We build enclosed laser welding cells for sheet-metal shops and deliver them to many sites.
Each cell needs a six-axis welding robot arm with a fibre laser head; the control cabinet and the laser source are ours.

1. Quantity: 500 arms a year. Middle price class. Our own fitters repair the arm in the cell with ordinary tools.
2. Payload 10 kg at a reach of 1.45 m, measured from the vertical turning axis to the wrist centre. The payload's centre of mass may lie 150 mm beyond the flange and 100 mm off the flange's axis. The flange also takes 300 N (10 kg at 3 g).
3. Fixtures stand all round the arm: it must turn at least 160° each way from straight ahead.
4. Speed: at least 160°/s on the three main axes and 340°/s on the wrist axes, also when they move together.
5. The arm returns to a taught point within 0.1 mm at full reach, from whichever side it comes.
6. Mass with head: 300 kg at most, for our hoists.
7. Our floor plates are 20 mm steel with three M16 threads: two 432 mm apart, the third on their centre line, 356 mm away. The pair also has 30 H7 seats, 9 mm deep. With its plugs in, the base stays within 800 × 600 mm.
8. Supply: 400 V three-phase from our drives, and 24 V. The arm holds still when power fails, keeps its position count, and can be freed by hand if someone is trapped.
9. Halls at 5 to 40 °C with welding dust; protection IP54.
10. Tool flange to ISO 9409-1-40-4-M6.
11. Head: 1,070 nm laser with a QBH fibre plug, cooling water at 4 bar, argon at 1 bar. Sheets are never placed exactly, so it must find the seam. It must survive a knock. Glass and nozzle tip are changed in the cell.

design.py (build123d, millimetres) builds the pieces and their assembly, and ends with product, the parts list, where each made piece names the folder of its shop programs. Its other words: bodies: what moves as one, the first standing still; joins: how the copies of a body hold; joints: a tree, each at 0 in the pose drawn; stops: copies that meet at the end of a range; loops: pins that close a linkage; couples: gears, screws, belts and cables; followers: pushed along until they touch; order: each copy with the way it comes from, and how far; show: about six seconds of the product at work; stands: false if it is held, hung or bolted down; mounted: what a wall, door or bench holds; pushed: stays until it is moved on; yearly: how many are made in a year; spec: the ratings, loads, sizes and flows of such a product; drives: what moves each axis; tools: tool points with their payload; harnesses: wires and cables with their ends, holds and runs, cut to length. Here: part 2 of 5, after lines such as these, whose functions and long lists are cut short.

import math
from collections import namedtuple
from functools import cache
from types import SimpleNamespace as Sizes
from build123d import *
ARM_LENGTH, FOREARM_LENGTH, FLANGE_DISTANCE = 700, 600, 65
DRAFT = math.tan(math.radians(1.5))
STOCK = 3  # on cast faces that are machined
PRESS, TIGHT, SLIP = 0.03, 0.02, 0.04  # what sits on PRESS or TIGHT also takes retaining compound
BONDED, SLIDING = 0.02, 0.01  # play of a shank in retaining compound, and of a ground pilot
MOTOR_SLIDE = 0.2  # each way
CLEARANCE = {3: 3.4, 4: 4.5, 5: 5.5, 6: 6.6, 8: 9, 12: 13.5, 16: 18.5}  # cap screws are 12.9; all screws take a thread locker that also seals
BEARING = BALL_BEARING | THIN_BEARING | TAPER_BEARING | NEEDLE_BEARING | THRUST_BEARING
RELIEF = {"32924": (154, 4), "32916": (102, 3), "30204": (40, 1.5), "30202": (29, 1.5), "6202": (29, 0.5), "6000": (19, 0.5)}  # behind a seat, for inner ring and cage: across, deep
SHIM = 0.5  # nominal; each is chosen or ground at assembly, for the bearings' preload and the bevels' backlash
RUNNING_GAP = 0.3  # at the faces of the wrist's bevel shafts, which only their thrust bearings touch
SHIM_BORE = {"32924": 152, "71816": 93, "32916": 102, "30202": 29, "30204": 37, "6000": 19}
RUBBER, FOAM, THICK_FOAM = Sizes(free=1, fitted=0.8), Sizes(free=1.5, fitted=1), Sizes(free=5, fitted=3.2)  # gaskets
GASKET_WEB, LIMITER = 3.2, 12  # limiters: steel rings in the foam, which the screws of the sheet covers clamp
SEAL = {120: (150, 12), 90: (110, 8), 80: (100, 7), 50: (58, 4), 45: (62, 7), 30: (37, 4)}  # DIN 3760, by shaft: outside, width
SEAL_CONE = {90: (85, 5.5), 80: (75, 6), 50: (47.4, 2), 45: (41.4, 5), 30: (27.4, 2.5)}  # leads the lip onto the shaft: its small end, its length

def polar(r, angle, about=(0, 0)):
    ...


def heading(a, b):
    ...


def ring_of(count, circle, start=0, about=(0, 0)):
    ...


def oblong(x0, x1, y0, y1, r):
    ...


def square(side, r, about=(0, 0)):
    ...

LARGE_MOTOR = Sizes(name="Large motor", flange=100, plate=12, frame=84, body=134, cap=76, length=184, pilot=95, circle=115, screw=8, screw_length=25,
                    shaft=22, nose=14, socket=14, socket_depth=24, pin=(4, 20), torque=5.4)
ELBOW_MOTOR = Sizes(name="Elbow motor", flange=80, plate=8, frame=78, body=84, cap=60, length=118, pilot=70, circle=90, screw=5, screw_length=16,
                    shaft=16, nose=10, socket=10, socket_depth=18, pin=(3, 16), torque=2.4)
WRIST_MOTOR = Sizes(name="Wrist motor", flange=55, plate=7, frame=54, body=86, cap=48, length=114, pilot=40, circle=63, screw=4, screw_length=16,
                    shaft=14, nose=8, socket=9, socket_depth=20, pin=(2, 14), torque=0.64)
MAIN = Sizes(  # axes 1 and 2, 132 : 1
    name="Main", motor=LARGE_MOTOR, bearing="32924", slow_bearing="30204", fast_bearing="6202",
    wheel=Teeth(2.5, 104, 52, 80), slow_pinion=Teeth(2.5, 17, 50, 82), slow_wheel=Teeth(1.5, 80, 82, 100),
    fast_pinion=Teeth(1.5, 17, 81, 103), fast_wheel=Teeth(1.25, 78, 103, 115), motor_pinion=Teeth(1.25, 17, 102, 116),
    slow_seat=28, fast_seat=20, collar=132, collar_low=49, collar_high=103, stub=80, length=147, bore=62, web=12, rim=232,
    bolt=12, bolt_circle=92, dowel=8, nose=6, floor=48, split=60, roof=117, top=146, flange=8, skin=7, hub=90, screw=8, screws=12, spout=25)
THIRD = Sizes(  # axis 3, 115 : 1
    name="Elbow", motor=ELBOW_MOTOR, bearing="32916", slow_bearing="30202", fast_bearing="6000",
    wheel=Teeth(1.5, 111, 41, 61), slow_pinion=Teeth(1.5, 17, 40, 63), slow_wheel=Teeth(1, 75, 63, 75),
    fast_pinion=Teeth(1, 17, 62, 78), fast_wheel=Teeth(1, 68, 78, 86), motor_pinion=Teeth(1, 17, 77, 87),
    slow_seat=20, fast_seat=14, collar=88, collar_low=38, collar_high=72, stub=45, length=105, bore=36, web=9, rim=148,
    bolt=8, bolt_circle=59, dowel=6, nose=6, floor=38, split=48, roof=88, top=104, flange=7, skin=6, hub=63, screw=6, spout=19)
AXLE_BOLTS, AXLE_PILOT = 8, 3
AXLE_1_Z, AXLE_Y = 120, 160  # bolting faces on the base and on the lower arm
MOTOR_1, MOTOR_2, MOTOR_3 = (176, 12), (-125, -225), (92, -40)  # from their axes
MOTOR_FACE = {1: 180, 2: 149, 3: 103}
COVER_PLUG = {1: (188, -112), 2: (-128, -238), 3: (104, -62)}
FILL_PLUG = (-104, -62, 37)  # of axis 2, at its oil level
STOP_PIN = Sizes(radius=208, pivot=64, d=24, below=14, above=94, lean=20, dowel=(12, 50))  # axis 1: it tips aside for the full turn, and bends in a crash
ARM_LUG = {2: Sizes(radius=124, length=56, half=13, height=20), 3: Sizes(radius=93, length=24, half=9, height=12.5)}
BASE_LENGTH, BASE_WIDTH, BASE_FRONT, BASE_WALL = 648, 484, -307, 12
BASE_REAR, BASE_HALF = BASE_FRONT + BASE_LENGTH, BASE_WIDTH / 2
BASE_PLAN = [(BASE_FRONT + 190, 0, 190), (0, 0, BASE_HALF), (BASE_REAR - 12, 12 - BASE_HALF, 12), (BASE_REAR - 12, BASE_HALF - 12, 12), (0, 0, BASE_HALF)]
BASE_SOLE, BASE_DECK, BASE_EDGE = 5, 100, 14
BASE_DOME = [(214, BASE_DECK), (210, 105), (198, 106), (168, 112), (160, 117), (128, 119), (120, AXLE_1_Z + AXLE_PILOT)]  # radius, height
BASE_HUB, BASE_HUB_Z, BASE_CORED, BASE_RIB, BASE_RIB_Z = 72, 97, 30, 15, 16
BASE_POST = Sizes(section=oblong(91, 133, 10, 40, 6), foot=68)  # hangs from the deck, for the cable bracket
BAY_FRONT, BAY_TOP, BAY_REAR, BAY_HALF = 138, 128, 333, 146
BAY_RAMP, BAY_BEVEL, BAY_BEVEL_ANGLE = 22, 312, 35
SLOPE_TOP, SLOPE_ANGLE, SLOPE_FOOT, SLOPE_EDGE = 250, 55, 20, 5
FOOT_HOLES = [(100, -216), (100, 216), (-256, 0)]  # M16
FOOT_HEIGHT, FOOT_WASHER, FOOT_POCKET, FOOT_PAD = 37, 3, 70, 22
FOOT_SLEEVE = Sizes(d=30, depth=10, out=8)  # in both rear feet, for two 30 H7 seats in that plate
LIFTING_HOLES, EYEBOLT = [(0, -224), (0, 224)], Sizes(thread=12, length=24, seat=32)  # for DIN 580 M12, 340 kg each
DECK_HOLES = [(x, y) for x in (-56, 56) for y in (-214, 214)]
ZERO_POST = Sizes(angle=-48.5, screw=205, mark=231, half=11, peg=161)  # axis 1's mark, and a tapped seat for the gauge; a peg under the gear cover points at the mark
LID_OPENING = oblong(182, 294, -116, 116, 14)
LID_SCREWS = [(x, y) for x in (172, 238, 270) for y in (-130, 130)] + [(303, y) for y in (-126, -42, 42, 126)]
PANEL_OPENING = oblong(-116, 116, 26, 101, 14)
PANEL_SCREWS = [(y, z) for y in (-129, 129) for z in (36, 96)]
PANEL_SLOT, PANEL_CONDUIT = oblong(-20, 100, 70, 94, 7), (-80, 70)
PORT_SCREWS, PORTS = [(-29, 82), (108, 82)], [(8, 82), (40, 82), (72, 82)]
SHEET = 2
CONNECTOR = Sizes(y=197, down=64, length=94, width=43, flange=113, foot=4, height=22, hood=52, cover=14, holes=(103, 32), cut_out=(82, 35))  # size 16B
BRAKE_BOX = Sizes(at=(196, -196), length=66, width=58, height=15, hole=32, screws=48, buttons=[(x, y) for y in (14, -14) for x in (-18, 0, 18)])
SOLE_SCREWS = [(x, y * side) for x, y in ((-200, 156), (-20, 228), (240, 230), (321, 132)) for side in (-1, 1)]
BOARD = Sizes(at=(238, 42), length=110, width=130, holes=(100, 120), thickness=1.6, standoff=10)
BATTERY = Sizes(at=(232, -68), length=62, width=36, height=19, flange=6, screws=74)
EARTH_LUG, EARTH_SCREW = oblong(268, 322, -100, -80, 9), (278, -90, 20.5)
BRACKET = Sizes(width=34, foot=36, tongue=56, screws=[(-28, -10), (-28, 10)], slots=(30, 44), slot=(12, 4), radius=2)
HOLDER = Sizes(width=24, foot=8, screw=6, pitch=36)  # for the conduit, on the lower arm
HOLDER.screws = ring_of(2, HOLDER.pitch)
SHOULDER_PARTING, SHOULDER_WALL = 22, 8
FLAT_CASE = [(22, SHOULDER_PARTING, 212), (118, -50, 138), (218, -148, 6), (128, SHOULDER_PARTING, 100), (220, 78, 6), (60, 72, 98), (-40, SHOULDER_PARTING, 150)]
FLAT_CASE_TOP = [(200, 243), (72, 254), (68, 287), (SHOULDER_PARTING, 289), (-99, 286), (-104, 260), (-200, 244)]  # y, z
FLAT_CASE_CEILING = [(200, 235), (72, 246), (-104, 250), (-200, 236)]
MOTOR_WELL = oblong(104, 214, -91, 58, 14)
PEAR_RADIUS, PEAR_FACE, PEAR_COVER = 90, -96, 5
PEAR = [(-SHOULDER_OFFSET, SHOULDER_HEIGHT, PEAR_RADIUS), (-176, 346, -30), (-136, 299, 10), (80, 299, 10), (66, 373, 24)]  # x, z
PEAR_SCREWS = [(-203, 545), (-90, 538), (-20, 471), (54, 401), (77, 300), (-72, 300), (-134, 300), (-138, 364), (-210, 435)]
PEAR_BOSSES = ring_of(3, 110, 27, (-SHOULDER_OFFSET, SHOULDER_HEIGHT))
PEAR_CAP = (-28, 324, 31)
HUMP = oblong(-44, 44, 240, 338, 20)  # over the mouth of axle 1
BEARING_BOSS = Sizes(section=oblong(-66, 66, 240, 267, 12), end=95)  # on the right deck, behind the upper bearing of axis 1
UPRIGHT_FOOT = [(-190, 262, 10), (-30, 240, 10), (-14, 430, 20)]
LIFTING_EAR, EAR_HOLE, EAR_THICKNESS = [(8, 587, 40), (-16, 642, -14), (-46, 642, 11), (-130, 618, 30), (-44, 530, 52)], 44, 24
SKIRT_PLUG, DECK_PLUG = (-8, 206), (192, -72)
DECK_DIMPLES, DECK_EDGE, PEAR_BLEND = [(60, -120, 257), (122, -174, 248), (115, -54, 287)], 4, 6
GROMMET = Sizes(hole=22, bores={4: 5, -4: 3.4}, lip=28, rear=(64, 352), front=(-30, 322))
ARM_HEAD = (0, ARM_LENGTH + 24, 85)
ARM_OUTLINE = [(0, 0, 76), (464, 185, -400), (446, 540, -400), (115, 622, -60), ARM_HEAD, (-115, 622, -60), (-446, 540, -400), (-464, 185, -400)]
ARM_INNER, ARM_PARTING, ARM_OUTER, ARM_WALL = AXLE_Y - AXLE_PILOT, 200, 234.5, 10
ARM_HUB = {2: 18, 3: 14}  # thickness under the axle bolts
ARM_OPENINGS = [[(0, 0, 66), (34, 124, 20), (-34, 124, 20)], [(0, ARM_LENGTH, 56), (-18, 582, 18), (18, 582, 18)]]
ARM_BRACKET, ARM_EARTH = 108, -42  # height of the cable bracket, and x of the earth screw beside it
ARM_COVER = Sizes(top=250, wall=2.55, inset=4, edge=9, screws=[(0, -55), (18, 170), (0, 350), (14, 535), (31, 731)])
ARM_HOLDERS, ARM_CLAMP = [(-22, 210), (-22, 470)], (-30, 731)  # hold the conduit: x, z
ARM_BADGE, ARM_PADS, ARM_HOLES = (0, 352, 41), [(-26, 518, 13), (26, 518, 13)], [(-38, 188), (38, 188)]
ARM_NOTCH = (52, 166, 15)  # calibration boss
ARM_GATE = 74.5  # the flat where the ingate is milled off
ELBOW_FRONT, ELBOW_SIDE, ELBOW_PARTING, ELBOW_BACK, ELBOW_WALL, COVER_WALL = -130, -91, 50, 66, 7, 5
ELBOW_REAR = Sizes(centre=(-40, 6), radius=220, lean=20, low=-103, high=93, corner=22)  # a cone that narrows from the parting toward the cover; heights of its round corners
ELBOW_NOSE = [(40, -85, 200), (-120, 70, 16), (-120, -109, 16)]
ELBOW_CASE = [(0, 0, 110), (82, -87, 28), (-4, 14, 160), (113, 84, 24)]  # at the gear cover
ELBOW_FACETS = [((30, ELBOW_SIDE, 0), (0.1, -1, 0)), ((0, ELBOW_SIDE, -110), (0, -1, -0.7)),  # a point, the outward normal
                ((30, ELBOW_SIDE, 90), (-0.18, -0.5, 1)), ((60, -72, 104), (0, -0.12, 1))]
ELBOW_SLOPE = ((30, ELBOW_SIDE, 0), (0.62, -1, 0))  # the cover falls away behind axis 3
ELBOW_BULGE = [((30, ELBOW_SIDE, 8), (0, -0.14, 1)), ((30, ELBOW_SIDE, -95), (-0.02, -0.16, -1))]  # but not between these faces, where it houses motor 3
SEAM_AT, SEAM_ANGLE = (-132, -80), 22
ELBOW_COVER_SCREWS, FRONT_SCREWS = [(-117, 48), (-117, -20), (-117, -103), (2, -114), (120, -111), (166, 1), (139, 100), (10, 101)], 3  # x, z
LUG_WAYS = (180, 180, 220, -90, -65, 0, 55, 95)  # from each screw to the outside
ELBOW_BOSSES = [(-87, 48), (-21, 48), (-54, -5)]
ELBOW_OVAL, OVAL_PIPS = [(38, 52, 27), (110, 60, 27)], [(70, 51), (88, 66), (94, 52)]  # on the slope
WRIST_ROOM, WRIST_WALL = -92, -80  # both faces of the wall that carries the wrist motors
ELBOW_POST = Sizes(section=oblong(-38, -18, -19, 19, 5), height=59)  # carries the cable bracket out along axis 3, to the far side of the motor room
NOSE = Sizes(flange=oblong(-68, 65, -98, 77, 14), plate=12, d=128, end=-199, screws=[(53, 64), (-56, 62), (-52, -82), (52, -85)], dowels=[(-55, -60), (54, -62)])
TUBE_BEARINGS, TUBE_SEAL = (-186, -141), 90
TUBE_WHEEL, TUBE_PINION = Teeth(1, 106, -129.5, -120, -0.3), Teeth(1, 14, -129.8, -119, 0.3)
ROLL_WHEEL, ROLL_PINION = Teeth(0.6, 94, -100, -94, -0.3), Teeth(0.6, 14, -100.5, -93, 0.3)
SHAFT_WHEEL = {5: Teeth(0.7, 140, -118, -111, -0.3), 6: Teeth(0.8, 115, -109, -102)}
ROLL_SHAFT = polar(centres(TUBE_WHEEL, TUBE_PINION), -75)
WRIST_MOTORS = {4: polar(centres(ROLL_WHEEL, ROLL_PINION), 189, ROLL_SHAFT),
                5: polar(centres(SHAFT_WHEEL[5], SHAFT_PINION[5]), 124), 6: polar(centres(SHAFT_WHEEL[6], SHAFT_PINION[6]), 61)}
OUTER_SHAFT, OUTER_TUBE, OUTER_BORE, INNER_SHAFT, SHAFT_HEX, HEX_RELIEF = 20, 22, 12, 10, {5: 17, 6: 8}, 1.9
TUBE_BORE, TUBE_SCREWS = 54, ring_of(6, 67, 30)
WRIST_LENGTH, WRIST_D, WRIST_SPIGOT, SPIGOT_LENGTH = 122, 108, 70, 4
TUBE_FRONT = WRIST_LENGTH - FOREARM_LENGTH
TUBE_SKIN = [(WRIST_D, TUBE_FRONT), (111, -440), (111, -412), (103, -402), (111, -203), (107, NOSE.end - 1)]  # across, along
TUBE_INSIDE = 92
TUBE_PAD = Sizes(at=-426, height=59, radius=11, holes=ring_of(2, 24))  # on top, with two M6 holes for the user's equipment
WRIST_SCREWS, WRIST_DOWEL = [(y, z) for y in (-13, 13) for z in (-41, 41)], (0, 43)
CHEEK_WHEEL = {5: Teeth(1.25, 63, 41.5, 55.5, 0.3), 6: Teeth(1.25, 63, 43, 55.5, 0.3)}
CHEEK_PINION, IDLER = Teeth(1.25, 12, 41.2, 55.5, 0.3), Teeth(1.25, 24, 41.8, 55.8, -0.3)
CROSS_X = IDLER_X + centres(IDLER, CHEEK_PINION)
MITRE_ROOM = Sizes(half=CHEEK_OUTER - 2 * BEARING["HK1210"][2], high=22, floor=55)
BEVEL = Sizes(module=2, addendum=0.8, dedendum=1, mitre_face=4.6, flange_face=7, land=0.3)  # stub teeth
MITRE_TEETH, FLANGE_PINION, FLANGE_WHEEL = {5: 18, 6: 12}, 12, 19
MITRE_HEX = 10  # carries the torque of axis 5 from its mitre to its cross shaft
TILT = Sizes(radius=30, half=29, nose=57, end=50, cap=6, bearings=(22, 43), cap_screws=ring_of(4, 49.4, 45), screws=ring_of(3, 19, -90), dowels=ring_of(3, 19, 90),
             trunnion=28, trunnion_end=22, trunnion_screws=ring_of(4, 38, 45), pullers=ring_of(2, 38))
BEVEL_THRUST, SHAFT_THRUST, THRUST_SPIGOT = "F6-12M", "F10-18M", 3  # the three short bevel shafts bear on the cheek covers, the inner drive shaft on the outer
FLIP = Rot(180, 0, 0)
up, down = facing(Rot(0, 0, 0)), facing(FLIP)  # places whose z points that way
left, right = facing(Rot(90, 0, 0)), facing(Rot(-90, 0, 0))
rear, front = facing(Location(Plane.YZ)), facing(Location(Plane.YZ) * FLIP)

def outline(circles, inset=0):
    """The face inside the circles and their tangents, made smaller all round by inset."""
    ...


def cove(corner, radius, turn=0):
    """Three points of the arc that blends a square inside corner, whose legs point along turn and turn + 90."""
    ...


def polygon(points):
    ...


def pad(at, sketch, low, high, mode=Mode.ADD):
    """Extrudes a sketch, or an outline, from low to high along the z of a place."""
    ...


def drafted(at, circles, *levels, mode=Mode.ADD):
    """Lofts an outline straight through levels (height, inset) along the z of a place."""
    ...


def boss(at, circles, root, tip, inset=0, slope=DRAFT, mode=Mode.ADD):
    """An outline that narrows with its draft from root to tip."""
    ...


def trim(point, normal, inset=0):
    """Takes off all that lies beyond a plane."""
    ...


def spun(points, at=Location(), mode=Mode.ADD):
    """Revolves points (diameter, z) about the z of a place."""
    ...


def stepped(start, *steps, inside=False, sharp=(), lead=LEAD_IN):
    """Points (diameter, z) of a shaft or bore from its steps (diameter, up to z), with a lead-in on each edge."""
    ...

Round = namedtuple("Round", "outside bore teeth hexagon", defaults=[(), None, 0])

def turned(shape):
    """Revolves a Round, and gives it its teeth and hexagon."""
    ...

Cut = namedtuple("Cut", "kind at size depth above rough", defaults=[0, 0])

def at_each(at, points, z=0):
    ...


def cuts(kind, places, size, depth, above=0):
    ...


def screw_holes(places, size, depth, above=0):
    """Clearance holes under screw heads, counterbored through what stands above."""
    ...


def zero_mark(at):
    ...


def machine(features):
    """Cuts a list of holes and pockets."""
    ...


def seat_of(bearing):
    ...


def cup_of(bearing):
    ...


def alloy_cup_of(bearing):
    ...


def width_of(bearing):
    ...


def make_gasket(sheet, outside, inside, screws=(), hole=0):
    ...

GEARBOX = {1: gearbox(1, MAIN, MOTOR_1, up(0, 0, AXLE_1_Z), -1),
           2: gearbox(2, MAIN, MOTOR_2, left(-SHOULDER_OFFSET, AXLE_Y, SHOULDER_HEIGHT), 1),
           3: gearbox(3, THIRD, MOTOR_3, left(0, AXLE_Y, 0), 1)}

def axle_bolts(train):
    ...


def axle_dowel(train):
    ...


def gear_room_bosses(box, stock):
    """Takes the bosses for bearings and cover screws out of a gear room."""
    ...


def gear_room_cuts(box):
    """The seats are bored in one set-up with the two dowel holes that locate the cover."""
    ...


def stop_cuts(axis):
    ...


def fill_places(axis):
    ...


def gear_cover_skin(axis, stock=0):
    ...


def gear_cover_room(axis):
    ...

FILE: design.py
def gear_cover_cuts(axis):
    box, t = GEARBOX[axis], GEARBOX[axis].train
    cup, seal, back = cup_of(t.bearing), SEAL[BEARING[t.bearing][0]][0], t.collar_low - width_of(t.bearing) - SHIM
    outside = lambda points: [down(*p, t.split - t.flange + 0.5) for p in points]
    return [Cut("bore", up(z=t.floor), cup, t.floor - back, rough=cup - 3 * STOCK), Cut("bore", down(z=t.nose), seal, back - t.nose + 1, rough=seal - 3 * STOCK),
            *[Cut("bore", up(*centre, t.floor), cup_of(bearing), width_of(bearing) + SHIM) for centre, bearing in box.shafts],
            *[Cut("spot", up(*centre, t.floor - width_of(bearing) - SHIM), *RELIEF[bearing]) for centre, bearing in box.shafts],
            *cuts("ream", at_each(up(), box.dowels, t.split), 6.01, t.flange + 1), *screw_holes(outside(box.screws), t.screw, t.flange, 14),
            *cuts("spot", outside([COVER_PLUG[axis]]), 24, 0, 14), *cuts("tap", outside([COVER_PLUG[axis]]), 16, t.flange + 3),
            *cuts("spot", fill_places(axis), 32, 0, 3), *cuts("tap", fill_places(axis), 16, t.floor - FILL_PLUG[2] + 3), *stop_cuts(axis)]


def make_gear_cover(axis):
    with BuildPart() as cover:
        add(gear_cover_skin(axis))
        add(gear_cover_room(axis), mode=Mode.SUBTRACT)
        machine(gear_cover_cuts(axis))
    return cover.part


def make_shim(bearing):
    with BuildPart() as shim:
        with BuildSketch():
            Circle(BEARING[bearing][1] / 2 - 0.15)
            Circle(SHIM_BORE[bearing] / 2, mode=Mode.SUBTRACT)
        extrude(amount=SHIM)
    return shim.part


def axle_mount_cuts(at, t, thickness):
    """Pilot, dowel hole and bolt holes for an axle that stands on a place."""
    return [Cut("bore", at * Pos(0, 0, AXLE_PILOT), BEARING[t.bearing][0], AXLE_PILOT, rough=t.bore - 4), *cuts("ream", at_each(at, axle_dowel(t)), t.dowel + 0.02, 9),
            *screw_holes([p * FLIP for p in at_each(at, axle_bolts(t), -thickness)], t.bolt, thickness + AXLE_PILOT, 3)]


def bracket_cuts(at):
    return cuts("tap", at_each(at, BRACKET.screws), 5, 10)


# ================================================================ base

SLOPE = {side: Pos(SLOPE_TOP, side * CONNECTOR.y, BAY_TOP) * Rot(0, SLOPE_ANGLE, 0) * Pos(CONNECTOR.down, 0, 0) for side in (-1, 1)}
CONNECTOR_SCREWS = [(x * CONNECTOR.holes[0] / 2, y * CONNECTOR.holes[1] / 2) for x in (-1, 1) for y in (-1, 1)]
BRAKE_SCREWS = ring_of(2, BRAKE_BOX.screws)
BASE_BRACKET = down(112, 0, BASE_POST.foot) * Rot(0, 0, 90)
GAUGE_SEAT = up(*polar(ZERO_POST.screw, ZERO_POST.angle), BAY_TOP)


def foot_pocket(x, y):
    reach, half = 26, FOOT_POCKET / 2
    return oblong(x - half, x + half, *sorted((y - math.copysign(reach, y), 1.4 * y)), 12) if y else oblong(1.4 * x, x + reach, -half, half, 12)


PIN_PIVOT = front(-STOP_PIN.radius, 0, STOP_PIN.pivot)


def pin_well(wall):
    """Takes out the well in which the stop pin stands; the pin leans on its sloping ends."""
    p, lean = STOP_PIN, math.radians(STOP_PIN.lean)
    reach = lambda z: (z - p.pivot) * math.tan(lean) + p.d / 2 / math.cos(lean) + 0.05
    floor, waist = p.pivot - p.below - 7 - wall, p.pivot + 16
    levels = [(z, p.d / 2 + 0.5 + (z - floor) * DRAFT + wall, half + wall) for z, half in ((floor, reach(waist) - 1.3), (waist, reach(waist)), (BAY_TOP, reach(BAY_TOP)))]
    loft([Pos(-p.radius, 0, z) * outline(oblong(-x, x, -y, y, 4 + wall)) for z, x, y in levels], ruled=True, mode=Mode.SUBTRACT)


@cache
def base_form(wall=0, sole=BASE_SOLE, stock=0):
    """The base as one solid; with a wall, the room inside it."""
    taper = lambda z: (z, wall + (z - BASE_SOLE) * DRAFT)
    with BuildPart(mode=Mode.PRIVATE) as bay:
        drafted(up(), BASE_PLAN, taper(sole), taper(BAY_TOP + stock - 2 * wall))
        trim((BAY_FRONT, 0, BASE_DECK), (BASE_DECK - BAY_TOP, 0, BAY_RAMP), wall)
        trim((BAY_FRONT - BAY_RAMP, 0, 0), (-1, 0, 0))
    with BuildPart() as form:
        drafted(up(), BASE_PLAN, taper(sole), taper(BASE_DECK - wall))
        trim((BAY_FRONT + 2 * BAY_RAMP, 0, 0), (1, 0, 0))
        fillet(form.edges().group_by(Axis.Z)[-1].sort_by(Axis.X)[:-1], BASE_EDGE - wall)
        spun([(0, 60), (2 * BASE_DOME[0][0], 60), *[(2 * r, z - wall) for r, z in BASE_DOME], (0, BASE_DOME[-1][1] - wall)])
        add(bay.part)
        trim((BAY_BEVEL, 0, BAY_TOP), (math.tan(math.radians(BAY_BEVEL_ANGLE)), 0, 1), 2 * wall)
        with BuildPart(mode=Mode.SUBTRACT):  # behind the rear panel
            boss(up(), oblong(BAY_REAR + stock - 2 * wall, 500, -300, 300, 5), 200, (SLOPE_FOOT - 8, -50)[wall > 0], inset=-(200 - BAY_TOP) * DRAFT * (stock > 0), slope=DRAFT * (stock > 0))
        for side in (-1, 1):
            with BuildPart(mode=Mode.SUBTRACT):  # the sloping corners that carry the connectors
                boss(up(), oblong(200, 420, *sorted((side * (BAY_HALF - wall - 2), side * 300)), 5), 200, (SLOPE_FOOT, -50)[wall > 0])
                trim(SLOPE[side].position, -Plane(SLOPE[side]).z_dir, 1.5 - 1.6 * wall)
        if not wall:
            fillet([form.edges().sort_by_distance((at * Pos(0, side * (BASE_HALF - CONNECTOR.y))).position)[0] for side, at in SLOPE.items()], SLOPE_EDGE)
        for x, y in FOOT_HOLES:
            boss(up(), foot_pocket(x, y), BAY_TOP, (FOOT_HEIGHT + 2, -50)[wall > 0], inset=-wall, slope=2 * DRAFT, mode=Mode.SUBTRACT)
        pin_well(wall)
    return form.part


@cache
def base_room():
    with BuildPart() as room:
        add(base_form(BASE_WALL, -25))
        boss(up(), [(0, 0, BASE_HUB)], BAY_TOP, BASE_HUB_Z - 2, mode=Mode.SUBTRACT)
        boss(up(), BASE_POST.section, BAY_TOP, BASE_POST.foot, mode=Mode.SUBTRACT)
        for angle in [heading((0, 0), foot) for foot in FOOT_HOLES] + [125, -125]:
            boss(Rot(0, 0, angle), oblong(BASE_HUB - 8, 290, -BASE_RIB / 2 - 1, BASE_RIB / 2 + 1, 2), BAY_TOP, BASE_RIB_Z, mode=Mode.SUBTRACT)
        for point in LIFTING_HOLES:
            boss(up(), [(*point, 16)], BAY_TOP, BASE_DECK - EYEBOLT.length - 13, mode=Mode.SUBTRACT)
        for lug in [EARTH_LUG] + [[(*point, 8)] for point in SOLE_SCREWS]:
            pad(up(), lug, -STOCK - 1, 22, Mode.SUBTRACT)
        pad(up(), [(0, 0, BASE_CORED)], BASE_RIB_Z, BASE_DOME[-1][1])
        long, wide = (v / 2 for v in CONNECTOR.cut_out)
        for at, window in ((up(z=BAY_TOP), LID_OPENING), (rear(BAY_REAR), PANEL_OPENING), *[(at, oblong(-long, long, -wide, wide, 9)) for at in SLOPE.values()]):
            pad(at, window, -2 * BASE_WALL - 2, 3 * STOCK)
    return room.part


def base_skin(stock=0):
    with BuildPart() as skin:
        add(base_form(0, -stock if stock else BASE_SOLE, stock))
        for point in LIFTING_HOLES:
            boss(up(), [(*point, 16)], BASE_DECK - 20, BASE_DECK + 1)
        boss(Rot(0, 0, ZERO_POST.angle), oblong(ZERO_POST.screw - ZERO_POST.half, ZERO_POST.mark + 18, -ZERO_POST.half, ZERO_POST.half, 4), BASE_DECK - 2, BAY_TOP + stock)
        if not stock:
            for point in FOOT_HOLES:
                pad(up(), [(*point, FOOT_PAD)], 0, BASE_SOLE)
    return skin.part


def base_cuts():
    top, back, brake = up(z=BAY_TOP), rear(BAY_REAR), up(*BRAKE_BOX.at, BAY_TOP)
    long, wide, eyes = CONNECTOR.flange / 2 + 2, CONNECTOR.width / 2 + 6, at_each(up(), LIFTING_HOLES, BASE_DECK - 2)
    return [*axle_mount_cuts(up(z=AXLE_1_Z), MAIN, AXLE_1_Z - BASE_HUB_Z), *bracket_cuts(BASE_BRACKET),
            *screw_holes(at_each(up(), FOOT_HOLES, FOOT_HEIGHT), 16, FOOT_HEIGHT, 3),
            *cuts("bore", [down(*p) for p in FOOT_HOLES[:2]], FOOT_SLEEVE.d, FOOT_SLEEVE.depth), Cut("ream", PIN_PIVOT * up(z=STOP_PIN.dowel[1] / 2 + 1), STOP_PIN.dowel[0], STOP_PIN.dowel[1] + 1),
            *cuts("spot", eyes, EYEBOLT.seat, 0, 9), *cuts("tap", eyes, EYEBOLT.thread, EYEBOLT.length), *cuts("tap", at_each(up(), DECK_HOLES, BASE_DECK), 5, 6),
            zero_mark(up(*polar(ZERO_POST.mark, ZERO_POST.angle), BAY_TOP)), Cut("tap", GAUGE_SEAT, 6, 12),
            *cuts("tap", at_each(top, LID_SCREWS), 6, 10), Cut("spot", up(*EARTH_SCREW), 26, 0, 2), Cut("tap", up(*EARTH_SCREW), 5, 10.5),
            Cut("spot", brake, BRAKE_BOX.hole, 2 * BASE_WALL + 1), *cuts("tap", at_each(brake, BRAKE_SCREWS), 4, 9),
            *cuts("tap", at_each(back, PANEL_SCREWS), 6, 10),
            *[Cut("pocket", at, oblong(-long, long, -wide, wide, 6.5), 0, 2) for at in SLOPE.values()],
            *[cut for at in SLOPE.values() for cut in cuts("tap", at_each(at, CONNECTOR_SCREWS), 4, 9.5)],
            *cuts("tap", [down(*p, BASE_SOLE) for p in SOLE_SCREWS], 4, 10)]


def make_base():
    with BuildPart() as base:
        add(base_skin())
        add(base_room(), mode=Mode.SUBTRACT)
        machine(base_cuts())
    return base.part


STOP_PIN_ROUND = Round(stepped(-STOP_PIN.below, (STOP_PIN.d, STOP_PIN.above), lead=1))
STOP_PIN_CUTS = [Cut("drill", rear(STOP_PIN.d / 2), STOP_PIN.dowel[0] + 0.2, STOP_PIN.d + 1)]
LOCATING_SLEEVE = Round(stepped(-FOOT_SLEEVE.out, (FOOT_SLEEVE.d - TIGHT, 0), (FOOT_SLEEVE.d + PRESS, FOOT_SLEEVE.depth), lead=1),
                        stepped(-FOOT_SLEEVE.out, (CLEARANCE[16], FOOT_SLEEVE.depth), inside=True, lead=0))
BOARD_HOLES = [(x * BOARD.holes[0] / 2, y * BOARD.holes[1] / 2) for x in (-1, 1) for y in (-1, 1)]
BATTERY_SCREWS = ring_of(2, BATTERY.screws, 90)


def make_sole_plate():
    with BuildPart() as plate:
        with BuildSketch():
            add(outline(BASE_PLAN, 1))
            for foot in FOOT_HOLES:
                add(outline(foot_pocket(*foot), 2), mode=Mode.SUBTRACT)
            with Locations(*SOLE_SCREWS):
                Circle(CLEARANCE[4] / 2, mode=Mode.SUBTRACT)
            with Locations(*at_each(up(*BOARD.at), BOARD_HOLES), *at_each(up(*BATTERY.at), BATTERY_SCREWS)):
                Circle(CLEARANCE[3] / 2, mode=Mode.SUBTRACT)
        extrude(amount=SHEET)
    return plate.part


def bent_section(length, lip, angle, radius, thickness=SHEET):
    """A sheet that lies on y = 0 from -length to 0, then bends up by angle and runs on for lip."""
    centre = (0, radius + thickness)
    inner, outer = ([polar(r, angle * k / 2 - 90, centre) for k in range(3)] for r in (radius, radius + thickness))
    runs = ([inner[0], (-length, thickness), (-length, 0), outer[0]], [outer[2], polar(lip, angle, outer[2]), polar(lip, angle, inner[2]), inner[2]])
    return Face(Wire([Edge.make_three_point_arc(*inner), Edge.make_three_point_arc(*outer), *[Edge.make_line(p, q) for run in runs for p, q in zip(run, run[1:])]]))


LID = Sizes(length=BAY_BEVEL - BAY_FRONT - BAY_RAMP - 2, half=BAY_HALF - 5, lip=25, radius=2)
LID_TOP = BAY_TOP + FOAM.fitted + SHEET
PANEL_OUTLINE = oblong(-LID.half, LID.half, SLOPE_FOOT - 5, 111, 4)
LID_HOLES = [(x - BAY_BEVEL, y) for x, y in LID_SCREWS]


def make_base_lid():
    with BuildPart() as lid:
        pad(left(), bent_section(LID.length, LID.lip, BAY_BEVEL_ANGLE, LID.radius), -LID.half, LID.half)
        with Locations(*LID_HOLES):
            Hole(CLEARANCE[6] / 2)
    return lid.part


def make_lid_gasket():
    return make_gasket(FOAM, outline(oblong(BAY_BEVEL - LID.length, BAY_BEVEL + 0.5, -LID.half, LID.half, 4)), outline(LID_OPENING, 0.5), LID_SCREWS, LIMITER)


def make_panel_gasket():
    return make_gasket(FOAM, outline(PANEL_OUTLINE), outline(PANEL_OPENING), PANEL_SCREWS, LIMITER)


def make_rear_panel():
    with BuildPart() as panel:
        with BuildSketch():
            add(outline(PANEL_OUTLINE))
            add(outline(PANEL_SLOT), mode=Mode.SUBTRACT)
            for points, d in ((PANEL_SCREWS, CLEARANCE[6]), (PORT_SCREWS, CLEARANCE[4]), ([PANEL_CONDUIT], 25.4)):
                with Locations(*points):
                    Circle(d / 2, mode=Mode.SUBTRACT)
        extrude(amount=SHEET)
    return panel.part


PORT_BLOCK, PORT_BLOCK_THICKNESS = oblong(-35, 113, 67, 97, 10), 16


def port_block_cuts():
    recess = 6
    return [Cut("pocket", up(), PANEL_SLOT, recess), *cuts("tap", at_each(up(), PORTS, -recess), 16, PORT_BLOCK_THICKNESS - recess + 3), *cuts("tap", at_each(up(), PORT_SCREWS), 4, 10)]


def make_port_block():
    """Three plugged M16 ports for the user's glands, behind the slot of the rear panel."""
    with BuildPart() as block:
        pad(up(), PORT_BLOCK, -PORT_BLOCK_THICKNESS, 0)
        machine(port_block_cuts())
    return block.part


def make_cable_bracket():
    reach = BRACKET.radius + SHEET
    with BuildPart() as bracket:
        pad(left(SHEET / 2 - reach), bent_section(BRACKET.foot - reach, BRACKET.tongue - reach, 90, BRACKET.radius), -BRACKET.width / 2, BRACKET.width / 2)
        with Locations(*BRACKET.screws):
            Hole(CLEARANCE[5] / 2)
        with BuildSketch(Plane.YZ):
            with Locations(*[(0, z) for z in BRACKET.slots]):
                SlotOverall(*BRACKET.slot)
        extrude(amount=SHEET, both=True, mode=Mode.SUBTRACT)
    return bracket.part


def make_measurement_board():
    with BuildPart() as board:
        with BuildSketch():
            Rectangle(BOARD.length, BOARD.width)
            with Locations(*BOARD_HOLES):
                Circle(1.6, mode=Mode.SUBTRACT)
        extrude(amount=BOARD.thickness)
    return board.part


# ================================================================ shoulder

FLAT_SPLIT, UPRIGHT_SPLIT = AXLE_1_Z + MAIN.split, AXLE_Y - MAIN.split
CHAMBER_BACK, CHAMBER_FLOOR = AXLE_Y - MAIN.top, AXLE_1_Z + MAIN.top
CHAMBER_BRACKET = left(-30, CHAMBER_BACK, 438)
GROMMET_PLACES = [right(GROMMET.rear[0], SHOULDER_PARTING, GROMMET.rear[1]), front(PEAR[2][0] - PEAR[2][2] - 1, *GROMMET.front)]


def lowered(circles, by):
    """The pear's outline with its two bottom corners moved down."""
    return [(x, z - by * (z < 300), r) for x, z, r in circles]


@cache
def shoulder_skin(stock=0):
    """Flat gear case, upright gear case and cable chamber as one solid; it parts on the left face of the upright case."""
    parting = left(0, SHOULDER_PARTING, 0)
    upright, face = GEARBOX[2], AXLE_Y - SHOULDER_PARTING
    sole = [(-200, FLAT_SPLIT - stock * 2 / 3), (SHOULDER_PARTING, FLAT_SPLIT - 2 * stock), (200, FLAT_SPLIT - stock * 2 / 3)]
    depth = SHOULDER_PARTING - PEAR_FACE
    (x, y), half, top = MOTOR_1, LARGE_MOTOR.flange / 2 + 1, AXLE_1_Z + MOTOR_FACE[1]
    with BuildPart(mode=Mode.PRIVATE) as motor_pad:
        drafted(parting, oblong(x - half - 1, x + half, top - 30, top + STOCK + 1, 2), (SHOULDER_PARTING - y - half, 1), (0, 0), (SHOULDER_PARTING - y + half, 1.5))
        trim((0, 0, top + 2 * stock), (0, 0, 1))
    with BuildPart(mode=Mode.PRIVATE) as blend:  # where the cable chamber grows out of the upright case
        loft([parting * Pos(0, 0, height) * outline(lowered(PEAR, 24), inset - (depth - 2 * PEAR_BLEND) * DRAFT) for inset, height in cove((0, 0), PEAR_BLEND, 90)])
        pad(upright.at, outline(upright.case, 1), face - 1, face + 2 * PEAR_BLEND, Mode.INTERSECT)
    with BuildPart() as skin:
        pad(up(), FLAT_CASE, FLAT_SPLIT - 10, 300)
        with BuildSketch(Plane.YZ) as section:
            Polygon(*sole, *FLAT_CASE_TOP, align=None)
            fillet([v for v in section.vertices() if 50 < abs(v.X) < 150], 5)
        extrude(amount=250, both=True, mode=Mode.INTERSECT)
        walls = skin.faces().filter_by(lambda face: face.bounding_box().size.Z > 50)
        fillet(walls.edges().filter_by(lambda edge: edge.bounding_box().min.Z > FLAT_SPLIT), DECK_EDGE)
        add(motor_pad.part)
        fillet([skin.edges().sort_by_distance((*p, top - 10))[0] for p in ((x - half, y - half / 2), (x, y - half))], DECK_EDGE)
        boss(upright.at, upright.case, face, MAIN.split - stock)
        boss(upright.at, square(LARGE_MOTOR.flange + 4, 10, MOTOR_2), face, MOTOR_FACE[2] + stock)
        boss(upright.at, square(LARGE_MOTOR.flange + 4, 10, MOTOR_2), face, MAIN.roof)
        boss(parting, UPRIGHT_FOOT, 0, -64)
        boss(parting, LIFTING_EAR, 0, -EAR_THICKNESS, slope=3 * DRAFT)
        boss(parting, [(*LIFTING_EAR[0][:2], EAR_HOLE / 2)], -EAR_THICKNESS - 1, 1, slope=2 * DRAFT, mode=Mode.SUBTRACT)
        boss(parting, HUMP, 0, -30)
        boss(parting, BEARING_BOSS.section, 0, SHOULDER_PARTING - BEARING_BOSS.end)
        boss(parting, lowered(PEAR, 24), 0, depth, inset=-depth * DRAFT)
        add(blend.part)
        heel, sunk = (PEAR[3][0] + PEAR[3][2], FLAT_CASE_TOP[4][1]), 0.2  # and out of the deck
        arc = cove(heel, PEAR_BLEND)
        web = Face(Wire([Edge.make_three_point_arc(*arc), Edge.make_line(arc[2], heel), Edge.make_line(heel, arc[0])]))
        loft([parting * Pos((depth - z) * DRAFT - sunk, (depth - z) * DRAFT - sunk, z) * web for z in (0, depth - 2)], ruled=True)
        if stock:
            boss(parting, PEAR, depth - 1, depth + stock, inset=0.1)
        boss(left(), [(*SKIRT_PLUG, 21)], 170, 192, slope=3 * DRAFT)
    return skin.part


@cache
def shoulder_rooms(stock=0):
    """The two gear rooms and the cable chamber; each runs out past its open side."""
    flat, upright = GEARBOX[1], GEARBOX[2]
    with BuildPart() as flat_room:
        pad(up(), outline(FLAT_CASE, SHOULDER_WALL), FLAT_SPLIT - 40, 300)
        pad(rear(), polygon([(-200, FLAT_SPLIT - 30), (SHOULDER_PARTING, FLAT_SPLIT - 38), (200, FLAT_SPLIT - 30), *FLAT_CASE_CEILING]), -250, 250, Mode.INTERSECT)
        boss(up(), MOTOR_WELL, 230, 278)
        gear_room_bosses(flat, stock)
        for centre, radius, top in ((flat.fast, 13, 278), (flat.motor, 15, 292)):  # the tall bosses are cored out
            boss(up(), [(*centre, radius)], 230, top)
    with BuildPart() as upright_room:
        face = AXLE_Y - SHOULDER_PARTING
        boss(upright.at, upright.case, face - SHOULDER_WALL, MAIN.split - 25, inset=SHOULDER_WALL)
        boss(upright.at, square(LARGE_MOTOR.flange + 2, 10, MOTOR_2), face, MAIN.roof + 2, mode=Mode.SUBTRACT)
        gear_room_bosses(upright, stock)
    with BuildPart() as chamber:
        boss(left(), PEAR, -PEAR_FACE - 12, -PEAR_FACE + 22, inset=SHOULDER_WALL)
        pad(left(), outline(lowered(PEAR, PEAR[2][1] - PEAR[2][2] - CHAMBER_FLOOR + 7), 7), -CHAMBER_BACK, -PEAR_FACE - 10)
        pad(left(), oblong(-36, 36, CHAMBER_FLOOR, 330, 4), -SHOULDER_PARTING - 22, 0)
        for point in PEAR_SCREWS:
            pad(left(), [(*point, 8.5)], -PEAR_FACE - 24, -PEAR_FACE + stock, Mode.SUBTRACT)
    return flat_room.part, upright_room.part, chamber.part


SKIRT_PLUG_PLACE, DECK_PLUG_PLACE = left(SKIRT_PLUG[0], -190, SKIRT_PLUG[1]), up(*DECK_PLUG, 285)


def shoulder_cuts():
    return [*gear_room_cuts(GEARBOX[1]), *gear_room_cuts(GEARBOX[2]), *bracket_cuts(CHAMBER_BRACKET),
            *cuts("tap", at_each(left(0, PEAR_FACE, 0), PEAR_SCREWS), 6, 14),
            Cut("spot", SKIRT_PLUG_PLACE, 34, 0, 4), Cut("tap", SKIRT_PLUG_PLACE, 26, 17), Cut("spot", DECK_PLUG_PLACE, 28, 0, 4), Cut("tap", DECK_PLUG_PLACE, 16, 12),
            *cuts("drill", [up(*p) for p in DECK_DIMPLES], 5, 1.5, 2), *cuts("spot", GROMMET_PLACES, GROMMET.hole, 12), Cut("spot", GROMMET_PLACES[1], GROMMET.lip + 2, 0, 3)]


def make_shoulder():
    with BuildPart() as shoulder:
        add(shoulder_skin())
        for room in shoulder_rooms():
            add(room, mode=Mode.SUBTRACT)
        machine(shoulder_cuts())
    return shoulder.part


def pear_cover_casting(stock=0):
    with BuildPart() as cover:
        boss(up(), PEAR, -stock, PEAR_COVER, inset=-stock * DRAFT)
        fillet(cover.edges().group_by(Axis.Z)[-1], 2)
        for x, z, r in [PEAR_CAP] + [(*p, 13) for p in PEAR_BOSSES]:
            boss(up(), [(x, z, r)], 1, PEAR_COVER + 7, slope=0.15)
        fillet(cover.edges().group_by(Axis.Z)[-1], 2)
    return cover.part


def pear_cover_cuts():
    return [*cuts("drill", at_each(up(), PEAR_SCREWS, PEAR_COVER - 1), CLEARANCE[6], PEAR_COVER), *cuts("spot", at_each(up(), PEAR_SCREWS, PEAR_COVER - 1), 15, 0, 2),
            *cuts("tap", at_each(up(), PEAR_BOSSES, PEAR_COVER + 7), 6, 7), Cut("spot", up(*PEAR_CAP[:2], PEAR_COVER + 7), 11, 1.5)]


def make_pear_cover():
    with BuildPart() as cover:
        add(pear_cover_casting())
        machine(pear_cover_cuts())
    return cover.part


def make_pear_gasket():
    return make_gasket(RUBBER, outline(PEAR, 0.2), outline(PEAR, SHOULDER_WALL), PEAR_SCREWS, CLEARANCE[6])


# ================================================================ lower arm

ARM_AXLES = {2: left(0, AXLE_Y, 0), 3: left(0, AXLE_Y, ARM_LENGTH)}
ARM_BRACKET_PLACE = right(0, AXLE_Y + ARM_HUB[3], ARM_BRACKET)
ARM_EARTH_PLACE = ARM_BRACKET_PLACE * up(ARM_EARTH, 8, -0.5)
ARM_POST = ARM_COVER.top - ARM_COVER.wall
ARM_HOLDER_SCREWS = [(x, z + offset) for x, z in ARM_HOLDERS for offset, _ in HOLDER.screws]


@cache
def lower_arm_skin():
    inner = left(0, ARM_INNER, 0)
    with BuildPart() as skin:
        drafted(left(), ARM_OUTLINE, (-ARM_OUTER, 3), (-ARM_PARTING - 10, 2.4), (-ARM_PARTING - 7, 0.3), (-ARM_PARTING, 0), (-ARM_PARTING + 14, 0.5), (-ARM_PARTING + 18, 3), (-ARM_INNER, 4))
        fillet(skin.edges().group_by(Axis.Y)[0], 6)
        for circle in [ARM_BADGE, *ARM_PADS]:
            boss(inner, [circle], -1, 1.5, slope=0.5)
        boss(inner, [ARM_NOTCH], ARM_INNER - ARM_PARTING, 8, slope=0.08)
        for axis, lug in ARM_LUG.items():
            middle = lug.radius if axis == 2 else ARM_LENGTH - lug.radius
            boss(inner, oblong(-lug.half, lug.half, middle - lug.length / 2, middle + lug.length / 2, 4), -1, lug.height)
    return skin.part

@cache
def lower_arm_room():
    with BuildPart() as room:
        pad(left(), outline(ARM_OUTLINE, ARM_WALL + 2), ARM_WALL - ARM_OUTER, -ARM_INNER - ARM_WALL)
        fillet(room.edges().group_by(Axis.Y)[0], 4)
        for opening in ARM_OPENINGS:
            boss(left(), opening, -ARM_PARTING, -ARM_COVER.top - 20)
        for axis, radius in ((2, 74), (3, 64)):
            pad(ARM_AXLES[axis], [(0, 0, radius)], -ARM_HUB[axis] - 2, 0, Mode.SUBTRACT)
            boss(ARM_AXLES[axis], [(0, 0, GEARBOX[axis].train.bore / 2 + 0.5)], -ARM_HUB[axis] - 3, 24)
        pad(ARM_BRACKET_PLACE, oblong(-60, 6, -20, 20, 4), -14, 0, Mode.SUBTRACT)
    return room.part


def lower_arm_posts():
    with BuildPart() as posts:
        for x, z in ARM_COVER.screws + ARM_HOLDER_SCREWS + [ARM_CLAMP]:
            boss(left(), [(x, z, 9.5 if (x, z) == ARM_CLAMP else 8)], -AXLE_Y - 8 if not 0 < z < ARM_LENGTH else 2 - ARM_OUTER, -ARM_POST - 1.9)
    return posts.part


def lower_arm_cuts():
    posts, holder, clamp = ([right(x, ARM_POST, z) for x, z in points] for points in (ARM_COVER.screws, ARM_HOLDER_SCREWS, [ARM_CLAMP]))
    return [*axle_mount_cuts(ARM_AXLES[2], MAIN, ARM_HUB[2]), *axle_mount_cuts(ARM_AXLES[3], THIRD, ARM_HUB[3]),
            zero_mark(down(0, ARM_PARTING - 10, -ARM_GATE)), zero_mark(up(0, ARM_INNER + 9, ARM_HEAD[1] + ARM_HEAD[2] - 3.6)),
            *bracket_cuts(ARM_BRACKET_PLACE), Cut("spot", ARM_EARTH_PLACE, 12, 0, 2), Cut("tap", ARM_EARTH_PLACE, 5, 10.5), *cuts("spot", posts + holder + clamp, 20, 0, 2),
            *cuts("tap", posts, 5, 10), *cuts("tap", holder, HOLDER.screw, 12), *cuts("tap", clamp, 8, 12), *cuts("spot", at_each(left(0, ARM_INNER, 0), ARM_HOLES), 10, 2)]


def make_lower_arm():
    with BuildPart() as arm:
        add(lower_arm_skin())
        add(lower_arm_room(), mode=Mode.SUBTRACT)
        add(lower_arm_posts())
        trim((0, 0, -ARM_GATE), (0, 0, -1))
        machine(lower_arm_cuts())
    return arm.part


ARM_COVER_HOLES = [((-x, z), size + 1.8) for points, size in ((ARM_COVER.screws, 5), (ARM_HOLDER_SCREWS, HOLDER.screw), ([ARM_CLAMP], 8)) for x, z in points]  # room for the plastic to swell with heat


def arm_cover_form(wall=0, skirt=0):
    with BuildPart() as form:
        boss(up(), ARM_OUTLINE, -skirt, ARM_COVER.top - ARM_OUTER - wall, inset=ARM_COVER.inset + wall - skirt * 3 * DRAFT, slope=3 * DRAFT)
        fillet(form.edges().group_by(Axis.Z)[-1], ARM_COVER.edge - wall)
    return form.part


def make_arm_cover():
    with BuildPart() as cover:
        add(arm_cover_form(0, -THICK_FOAM.fitted))
        add(arm_cover_form(ARM_COVER.wall, 1), mode=Mode.SUBTRACT)
        for (x, z), d in ARM_COVER_HOLES:
            with Locations((x, z)):
                Hole(d / 2)
    return cover.part


def make_arm_gasket():
    return make_gasket(THICK_FOAM, outline(ARM_OUTLINE, ARM_COVER.inset - 1), outline(ARM_OUTLINE, ARM_COVER.inset + ARM_COVER.edge))


# ================================================================ elbow

ELBOW_FLOOR, ELBOW_SPLIT = AXLE_Y - THIRD.top, AXLE_Y - THIRD.split
SEAM = Pos(*SEAM_AT) * Rot(0, 0, SEAM_ANGLE) * left()
SEAM_SCREWS = [((x - SEAM_AT[0]) / math.cos(math.radians(SEAM_ANGLE)), z) for x, z in ELBOW_COVER_SCREWS]
SEAM_CENTRE, COVER_LUG = (-SEAM_AT[0] / math.cos(math.radians(SEAM_ANGLE)), 0), 7
ELBOW_BRACKET = left(8, ELBOW_FLOOR - ELBOW_POST.height, -3) * Rot(0, 0, 180)
WRIST_GEAR_ROOM = [(0, 0, 57), (*WRIST_MOTORS[6], 23), (*WRIST_MOTORS[5], 23), (0, 0, 57), (*WRIST_MOTORS[4], 25), (*ROLL_SHAFT, 33)]
WRIST_MOTOR_PAD = oblong(-70, 54, -91, 73, 4)


def elbow_outline(y=ELBOW_PARTING):
    """The outline of housing and cover at a distance from the forearm's axis, before the draft."""
    e, (x, z) = ELBOW_REAR, ELBOW_REAR.centre
    radius = e.radius - (ELBOW_PARTING - y) * (math.tan(math.radians(e.lean)) - DRAFT)
    low, high = ((x + math.sqrt((radius - e.corner - 0.5) ** 2 - (height - z) ** 2), height, e.corner) for height in (e.low, e.high))
    return [low, (x, z, radius), high, *ELBOW_NOSE]


@cache
def elbow_form(wall):
    """The room inside housing and cover; it runs on past the parting."""
    with BuildPart() as form:
        loft([left(0, y) * outline(elbow_outline(y), wall + (ELBOW_PARTING - y) * DRAFT) for y in (ELBOW_BACK + 10, ELBOW_SIDE + wall)], ruled=True)
        for point, normal in ELBOW_FACETS:
            trim(point, normal, wall)
        for flank in ELBOW_BULGE:
            with BuildPart(mode=Mode.SUBTRACT):
                pad(left(), oblong(0, 220, -150, 150, 5), -ELBOW_BACK, 100)
                for point, normal in (ELBOW_SLOPE, flank):
                    trim(point, -Vector(normal), -wall)
    return form.part


@cache
def elbow_skin():
    """Housing and cover as one solid, with rounded creases."""
    with BuildPart() as skin:
        add(elbow_form(ELBOW_WALL))
        offset(amount=ELBOW_WALL, kind=Kind.ARC)
    return skin.part


def elbow_case(wall=0):
    wide = [(0, 0, ELBOW_CASE[0][2] + 1), *elbow_outline()[:3]]
    levels = [(ELBOW_PARTING, wide, 0.3), (ELBOW_BACK - 1, wide, 1.4), (ELBOW_SPLIT - 6, ELBOW_CASE, 1.6)]
    return loft([left(0, y) * outline(circles, wall + inset) for y, circles, inset in levels], ruled=True)


def elbow_housing_skin(stock=0):
    with BuildPart() as skin:
        add(elbow_skin())
        trim((0, ELBOW_PARTING, 0), (0, 1, 0))
        trim(SEAM.position, Plane(SEAM).z_dir, -stock)
        boss(left(), elbow_outline(0), -ELBOW_PARTING, -ELBOW_BACK, inset=0.1, slope=3 * DRAFT)
        trim((ELBOW_FRONT - 3 * stock, 0, 0), (-1, 0, 0))
        elbow_case()
        boss(left(0, ELBOW_SPLIT), ELBOW_CASE, 6, -stock, inset=1.6)
    return skin.part


@cache
def elbow_rooms(stock=0):
    """Motor room, gear room of axis 3 and gear room of the wrist drives."""
    box = GEARBOX[3]
    with BuildPart() as motor_room:
        add(elbow_form(ELBOW_WALL))
        trim((0, ELBOW_FLOOR, 0), (0, 1, 0))
        trim((WRIST_WALL - 2, 0, 0), (-1, -DRAFT, 0))
        with BuildPart(mode=Mode.SUBTRACT):
            pad(rear(), WRIST_MOTOR_PAD, WRIST_ROOM, WRIST_WALL + stock)
            for point in SEAM_SCREWS[FRONT_SCREWS:]:
                pad(SEAM, [(*point, 8), (*polar(16, heading(SEAM_CENTRE, point), point), 8)], -24, stock)
            boss(box.at, [(*box.slow, BEARING[THIRD.slow_bearing][1] / 2 + 8)], THIRD.top - 1, THIRD.top + 3, slope=0.5)  # backs the slow shaft's seat
            boss(ELBOW_BRACKET, ELBOW_POST.section, -ELBOW_POST.height - 1, 0)
            trim(SEAM.position, Plane(SEAM).z_dir, -stock)
    with BuildPart() as gear_room:
        elbow_case(ELBOW_WALL)
        boss(left(0, ELBOW_SPLIT), ELBOW_CASE, 6, -25, inset=ELBOW_WALL + 1.6)
        trim((0, ELBOW_BACK, 0), (0, -1, 0))
        for point in box.screws + box.dowels:  # ribs tie the screw bosses to the leaning wall
            pad(box.at, [(*point, 4), (*polar(45, heading((0, 0), point), point), 4)], THIRD.split + 1, THIRD.top, Mode.SUBTRACT)
        boss(box.at, square(ELBOW_MOTOR.flange, 8, MOTOR_3), THIRD.top, THIRD.roof, mode=Mode.SUBTRACT)
        gear_room_bosses(box, stock)
    with BuildPart() as wrist_room:
        boss(rear(), WRIST_GEAR_ROOM, ELBOW_FRONT - 12, WRIST_ROOM, inset=-1.3)
    return motor_room.part, gear_room.part, wrist_room.part


def elbow_housing_cuts():
    from_front = lambda points, x: [front(x, *p) for p in points]
    wall = WRIST_WALL - WRIST_ROOM
    small = from_front([(0, 0), ROLL_SHAFT], WRIST_ROOM)
    return [*gear_room_cuts(GEARBOX[3]), Cut("pocket", GEARBOX[3].at * Pos(0, 0, THIRD.top), square(ELBOW_MOTOR.flange + 4, 11, MOTOR_3), THIRD.top - MOTOR_FACE[3]),
            *bracket_cuts(ELBOW_BRACKET), *cuts("tap", at_each(SEAM, SEAM_SCREWS), 5, 11),
            *cuts("tap", from_front(NOSE.screws, ELBOW_FRONT), 8, 17), *cuts("ream", from_front(NOSE.dowels, ELBOW_FRONT), 6, 10),
            *cuts("bore", small, cup_of("626"), width_of("626")), *cuts("spot", small, 14, width_of("626") + 0.5),
            *cuts("bore", from_front(WRIST_MOTORS.values(), WRIST_ROOM), WRIST_MOTOR.pilot + 2 * MOTOR_SLIDE, wall + STOCK + 1),
            *cuts("tap", at_each(rear(WRIST_WALL), [p for centre in WRIST_MOTORS.values() for p in wrist_motor_screws(centre)]), WRIST_MOTOR.screw, wall + 2)]


def wrist_motor_screws(centre):
    return ring_of(4, WRIST_MOTOR.circle, 45, centre)


def make_elbow_housing():
    with BuildPart() as housing:
        add(elbow_housing_skin())
        for room in elbow_rooms():
            add(room, mode=Mode.SUBTRACT)
        machine(elbow_housing_cuts())
    return housing.part


def elbow_cover_skin():
    point, normal = ELBOW_SLOPE
    slope = Location(Plane(origin=point, x_dir=(1, normal[0], 0), z_dir=normal))
    with BuildPart() as skin:
        add(elbow_skin())
        boss(slope, ELBOW_OVAL, 1, -1.5, inset=-1, slope=1, mode=Mode.SUBTRACT)
        for pip in OVAL_PIPS:
            boss(slope, [(*pip, 6.5)], -2, 0.5, slope=0.8)
        for centre in ELBOW_BOSSES:
            boss(left(0, ELBOW_SIDE, 0), [(*centre, 14)], -1, 5, slope=0.5)
    return skin.part


def elbow_cover_room():
    with BuildPart() as room:
        add(elbow_form(COVER_WALL))
        trim((ELBOW_FRONT + COVER_WALL, 0, 0), (-1, 0, 0))
        for point, way in zip(SEAM_SCREWS, LUG_WAYS):
            pad(SEAM, [(*polar(2, way, point), 11.5), (*polar(6, way, point), 14.5)], -STOCK - 1, 130, Mode.SUBTRACT)
    return room.part


def elbow_cover_cuts():
    lugs = at_each(SEAM, SEAM_SCREWS, COVER_LUG)
    notches = at_each(SEAM, [polar(5, way, p) for p, way in zip(SEAM_SCREWS, LUG_WAYS)][FRONT_SCREWS:], COVER_LUG)
    return [*cuts("spot", lugs[:FRONT_SCREWS], 15, 0, 20), *cuts("spot", notches, 22, 0, 90),
            *cuts("drill", lugs, CLEARANCE[5], COVER_LUG + 1), *cuts("tap", at_each(left(0, ELBOW_SIDE, 0), ELBOW_BOSSES, 5), 8, COVER_WALL + 8)]


def make_elbow_cover():
    with BuildPart() as cover:
        add(elbow_cover_skin())
        add(elbow_cover_room(), mode=Mode.SUBTRACT)
        trim(SEAM.position, -Plane(SEAM).z_dir)
        machine(elbow_cover_cuts())
    return cover.part


def make_elbow_gasket():
    outside, inside = (section(SEAM.inverse() * solid, Plane.XY) for solid in (elbow_skin(), elbow_cover_room()))
    return make_gasket(RUBBER, outside, inside, SEAM_SCREWS, CLEARANCE[5])


GUIDE_PAD = Sizes(angle=30, radius=67, z=-181, width=24)  # a rib on the nose's right side, for the conduit guide
GUIDE_PLACE = Rot(0, 0, GUIDE_PAD.angle) * Pos(GUIDE_PAD.radius, 0, GUIDE_PAD.z) * Rot(0, 90, 0)


def nose_casting(stock=0):
    """Carries the forearm's bearings and closes the wrist gear room; z runs along the forearm."""
    with BuildPart() as nose:
        boss(up(), NOSE.flange, ELBOW_FRONT + stock, ELBOW_FRONT - NOSE.plate - 1.6, inset=-stock * DRAFT)
        boss(up(), [(0, 0, NOSE.d / 2)], ELBOW_FRONT - 1, NOSE.end - stock)
        boss(up(), [(*polar(GUIDE_PAD.radius + STOCK - GUIDE_PAD.width / 2, GUIDE_PAD.angle), GUIDE_PAD.width / 2)], ELBOW_FRONT - 1, NOSE.end - stock)
        boss(up(), [(*ROLL_SHAFT, 14)], ELBOW_FRONT - 1, ELBOW_FRONT - 20)
        boss(up(), [(0, 0, 47)], NOSE.end - STOCK - 2, ELBOW_FRONT + STOCK + 2, mode=Mode.SUBTRACT)
    return nose.part


def nose_cuts():
    cup, width, (seal, seal_width) = alloy_cup_of("71816"), width_of("71816"), SEAL[TUBE_SEAL]
    return [Cut("bore", up(z=ELBOW_FRONT), cup, ELBOW_FRONT - TUBE_BEARINGS[1] + SHIM, rough=88), Cut("spot", up(z=TUBE_BEARINGS[1]), cup - 5, TUBE_BEARINGS[1] - TUBE_BEARINGS[0] - width + 1, rough=88),
            Cut("bore", down(z=NOSE.end), seal, seal_width, rough=90), Cut("bore", down(z=NOSE.end + seal_width), cup, TUBE_BEARINGS[0] + width - NOSE.end - seal_width, rough=90),
            Cut("bore", up(*ROLL_SHAFT, ELBOW_FRONT), cup_of("HK1010"), width_of("HK1010") + 1), *cuts("ream", at_each(up(), NOSE.dowels, ELBOW_FRONT), 6.02, 8),
            zero_mark(right(0, NOSE.d / 2 - (ELBOW_FRONT - NOSE.end - 5) * DRAFT, NOSE.end + 4)),
            *screw_holes([down(*p, ELBOW_FRONT - NOSE.plate) for p in NOSE.screws], 8, NOSE.plate, 3), Cut("spot", GUIDE_PLACE, 18, 0, 3), Cut("tap", GUIDE_PLACE, 8, 9)]


def make_nose():
    with BuildPart() as nose:
        add(nose_casting())
        machine(nose_cuts())
    return nose.part


# ================================================================ forearm; z runs along it, rearward

TUBE_REAR, TUBE_NOSE = TUBE_BEARINGS[1] + width_of("71816"), TUBE_FRONT - SPIGOT_LENGTH
TUBE_CORE = [(24, TUBE_FRONT + 16), (70, TUBE_FRONT + 16), (TUBE_INSIDE, TUBE_FRONT + 24), (TUBE_INSIDE, -402), (98, -224), (TUBE_BORE - 6, -196)]
FOREARM = Round(stepped(TUBE_NOSE, (WRIST_SPIGOT - SLIP, TUBE_FRONT))[:2] + [(WRIST_SPIGOT - SLIP, TUBE_FRONT)] + TUBE_SKIN
                + [(TUBE_SEAL, NOSE.end - 1), (TUBE_SEAL, TUBE_BEARINGS[0] - SEAL_CONE[TUBE_SEAL][1]), (SEAL_CONE[TUBE_SEAL][0], TUBE_BEARINGS[0]), (seat_of("71816"), TUBE_BEARINGS[0])]
                + stepped(TUBE_BEARINGS[0], (seat_of("71816"), TUBE_REAR))[2:],
                stepped(TUBE_NOSE, (cup_of("6804"), TUBE_NOSE + width_of("6804")), (28, TUBE_FRONT + 16), inside=True, sharp=[28]) + TUBE_CORE[1:]
                + stepped(TUBE_CORE[-1][1], (TUBE_BORE - 6, TUBE_REAR - 5), (TUBE_BORE, TUBE_REAR), inside=True, sharp=[TUBE_BORE - 6])[1:])
TUBE_DOWEL = [(33.5, 0)]
FOREARM_CUTS = [*cuts("tap", at_each(up(), TUBE_SCREWS, TUBE_REAR), 5, 13), *cuts("ream", at_each(up(), TUBE_DOWEL, TUBE_REAR), 4, 5),
                *cuts("tap", [down(*p, TUBE_FRONT) for p in WRIST_SCREWS], 5, 12), Cut("ream", down(*WRIST_DOWEL, TUBE_FRONT), 4, 5),
                zero_mark(right(0, TUBE_SKIN[-2][0] / 2, TUBE_SKIN[-2][1] - 3)), *cuts("tap", at_each(right(0, TUBE_PAD.height, TUBE_PAD.at), TUBE_PAD.holes), 6, 8)]


def forearm_form(shape):
    with BuildPart() as tube:
        turned(shape)
        boss(right(z=TUBE_PAD.at), [(*p, TUBE_PAD.radius) for p in TUBE_PAD.holes], TUBE_INSIDE / 2 + 1, TUBE_PAD.height, slope=2 * DRAFT)
    return tube.part


def make_forearm_tube():
    with BuildPart() as tube:
        add(forearm_form(FOREARM))
        machine(FOREARM_CUTS)
    return tube.part


TUBE_GEAR = Round(stepped(TUBE_REAR - 3, (TUBE_BORE - SLIP, TUBE_REAR), (85, TUBE_WHEEL.low), (TUBE_WHEEL.tip, TUBE_WHEEL.high), sharp=[TUBE_WHEEL.tip]),
                  stepped(TUBE_REAR - 3, (28, TUBE_WHEEL.high - width_of("6804")), (cup_of("6804"), TUBE_WHEEL.high), inside=True), TUBE_WHEEL)
TUBE_GEAR_CUTS = [*screw_holes(at_each(up(), TUBE_SCREWS, TUBE_REAR + 5.5), 5, 5.5, 6), *cuts("ream", at_each(up(), TUBE_DOWEL, TUBE_WHEEL.high), 4.02, 12)]
ROLL_SEAT = 9
ROLL_PINION_SHAFT = Round(stepped(ELBOW_FRONT - width_of("HK1010") - 0.5, (seat_of("HK1010"), TUBE_PINION.low), (TUBE_PINION.tip, TUBE_PINION.high), (11.5, ROLL_WHEEL.low),
                                  (ROLL_SEAT + PRESS, WRIST_ROOM), (seat_of("626"), WRIST_ROOM + width_of("626") - 0.5), sharp=[TUBE_PINION.tip], lead=0.3), teeth=TUBE_PINION)


def shaft_wheel(axis):
    """Pressed on its shaft's hexagon, and draws out of the elbow with the forearm."""
    teeth, flats = SHAFT_WHEEL[axis], SHAFT_HEX[axis]
    return Round(stepped(teeth.low - 1.8, ({5: 23.5, 6: 22}[axis], teeth.low), (teeth.tip, teeth.high), sharp=[teeth.tip], lead=0.3),
                 [(flats - 0.5, teeth.low - 1.8), (flats - 0.5, teeth.high)], teeth, flats)


# A bevel gear stands with its apex on the origin and its back toward +z.
Bevel = namedtuple("Bevel", "count mate bore back hexagon", defaults=[None])
MITRE_APEX, MITRE_BACK, PINION_BACK = CROSS_X - FOREARM_LENGTH, MITRE_ROOM.half - RUNNING_GAP, TILT.trunnion_end - RUNNING_GAP
THRUST_STEP = (BEARING[BEVEL_THRUST][0] - SLIDING, CHEEK_PINION.high + THRUST_SPIGOT)
BEVELS = {"Outer shaft mitre": Bevel(MITRE_TEETH[5], MITRE_TEETH[5], OUTER_SHAFT - 1, [(26, TUBE_NOSE - MITRE_APEX - 1), (23.5, TUBE_NOSE - MITRE_APEX)]),
          "Right cross mitre": Bevel(MITRE_TEETH[5], MITRE_TEETH[5], MITRE_HEX - 0.5, [(20, MITRE_BACK)], MITRE_HEX),
          "Inner shaft mitre": Bevel(MITRE_TEETH[6], MITRE_TEETH[6], 9, [(16, 15.6)]),
          "Left cross mitre": Bevel(MITRE_TEETH[6], MITRE_TEETH[6], 9, [(18, MITRE_BACK)]),
          "Flange pinion": Bevel(FLANGE_PINION, FLANGE_WHEEL, 0, [(18, PINION_BACK), (seat_of("HK1010"), CHEEK_WHEEL[6].high - 0.2), THRUST_STEP], SHAFT_HEX[6]),
          "Flange wheel": Bevel(FLANGE_WHEEL, FLANGE_PINION, 14, [(33, TILT.bearings[0])])}


def bevel_cone(gear):
    """Pitch angle and outer cone distance."""
    return math.atan2(gear.count, gear.mate), BEVEL.module / 2 * math.hypot(gear.count, gear.mate)
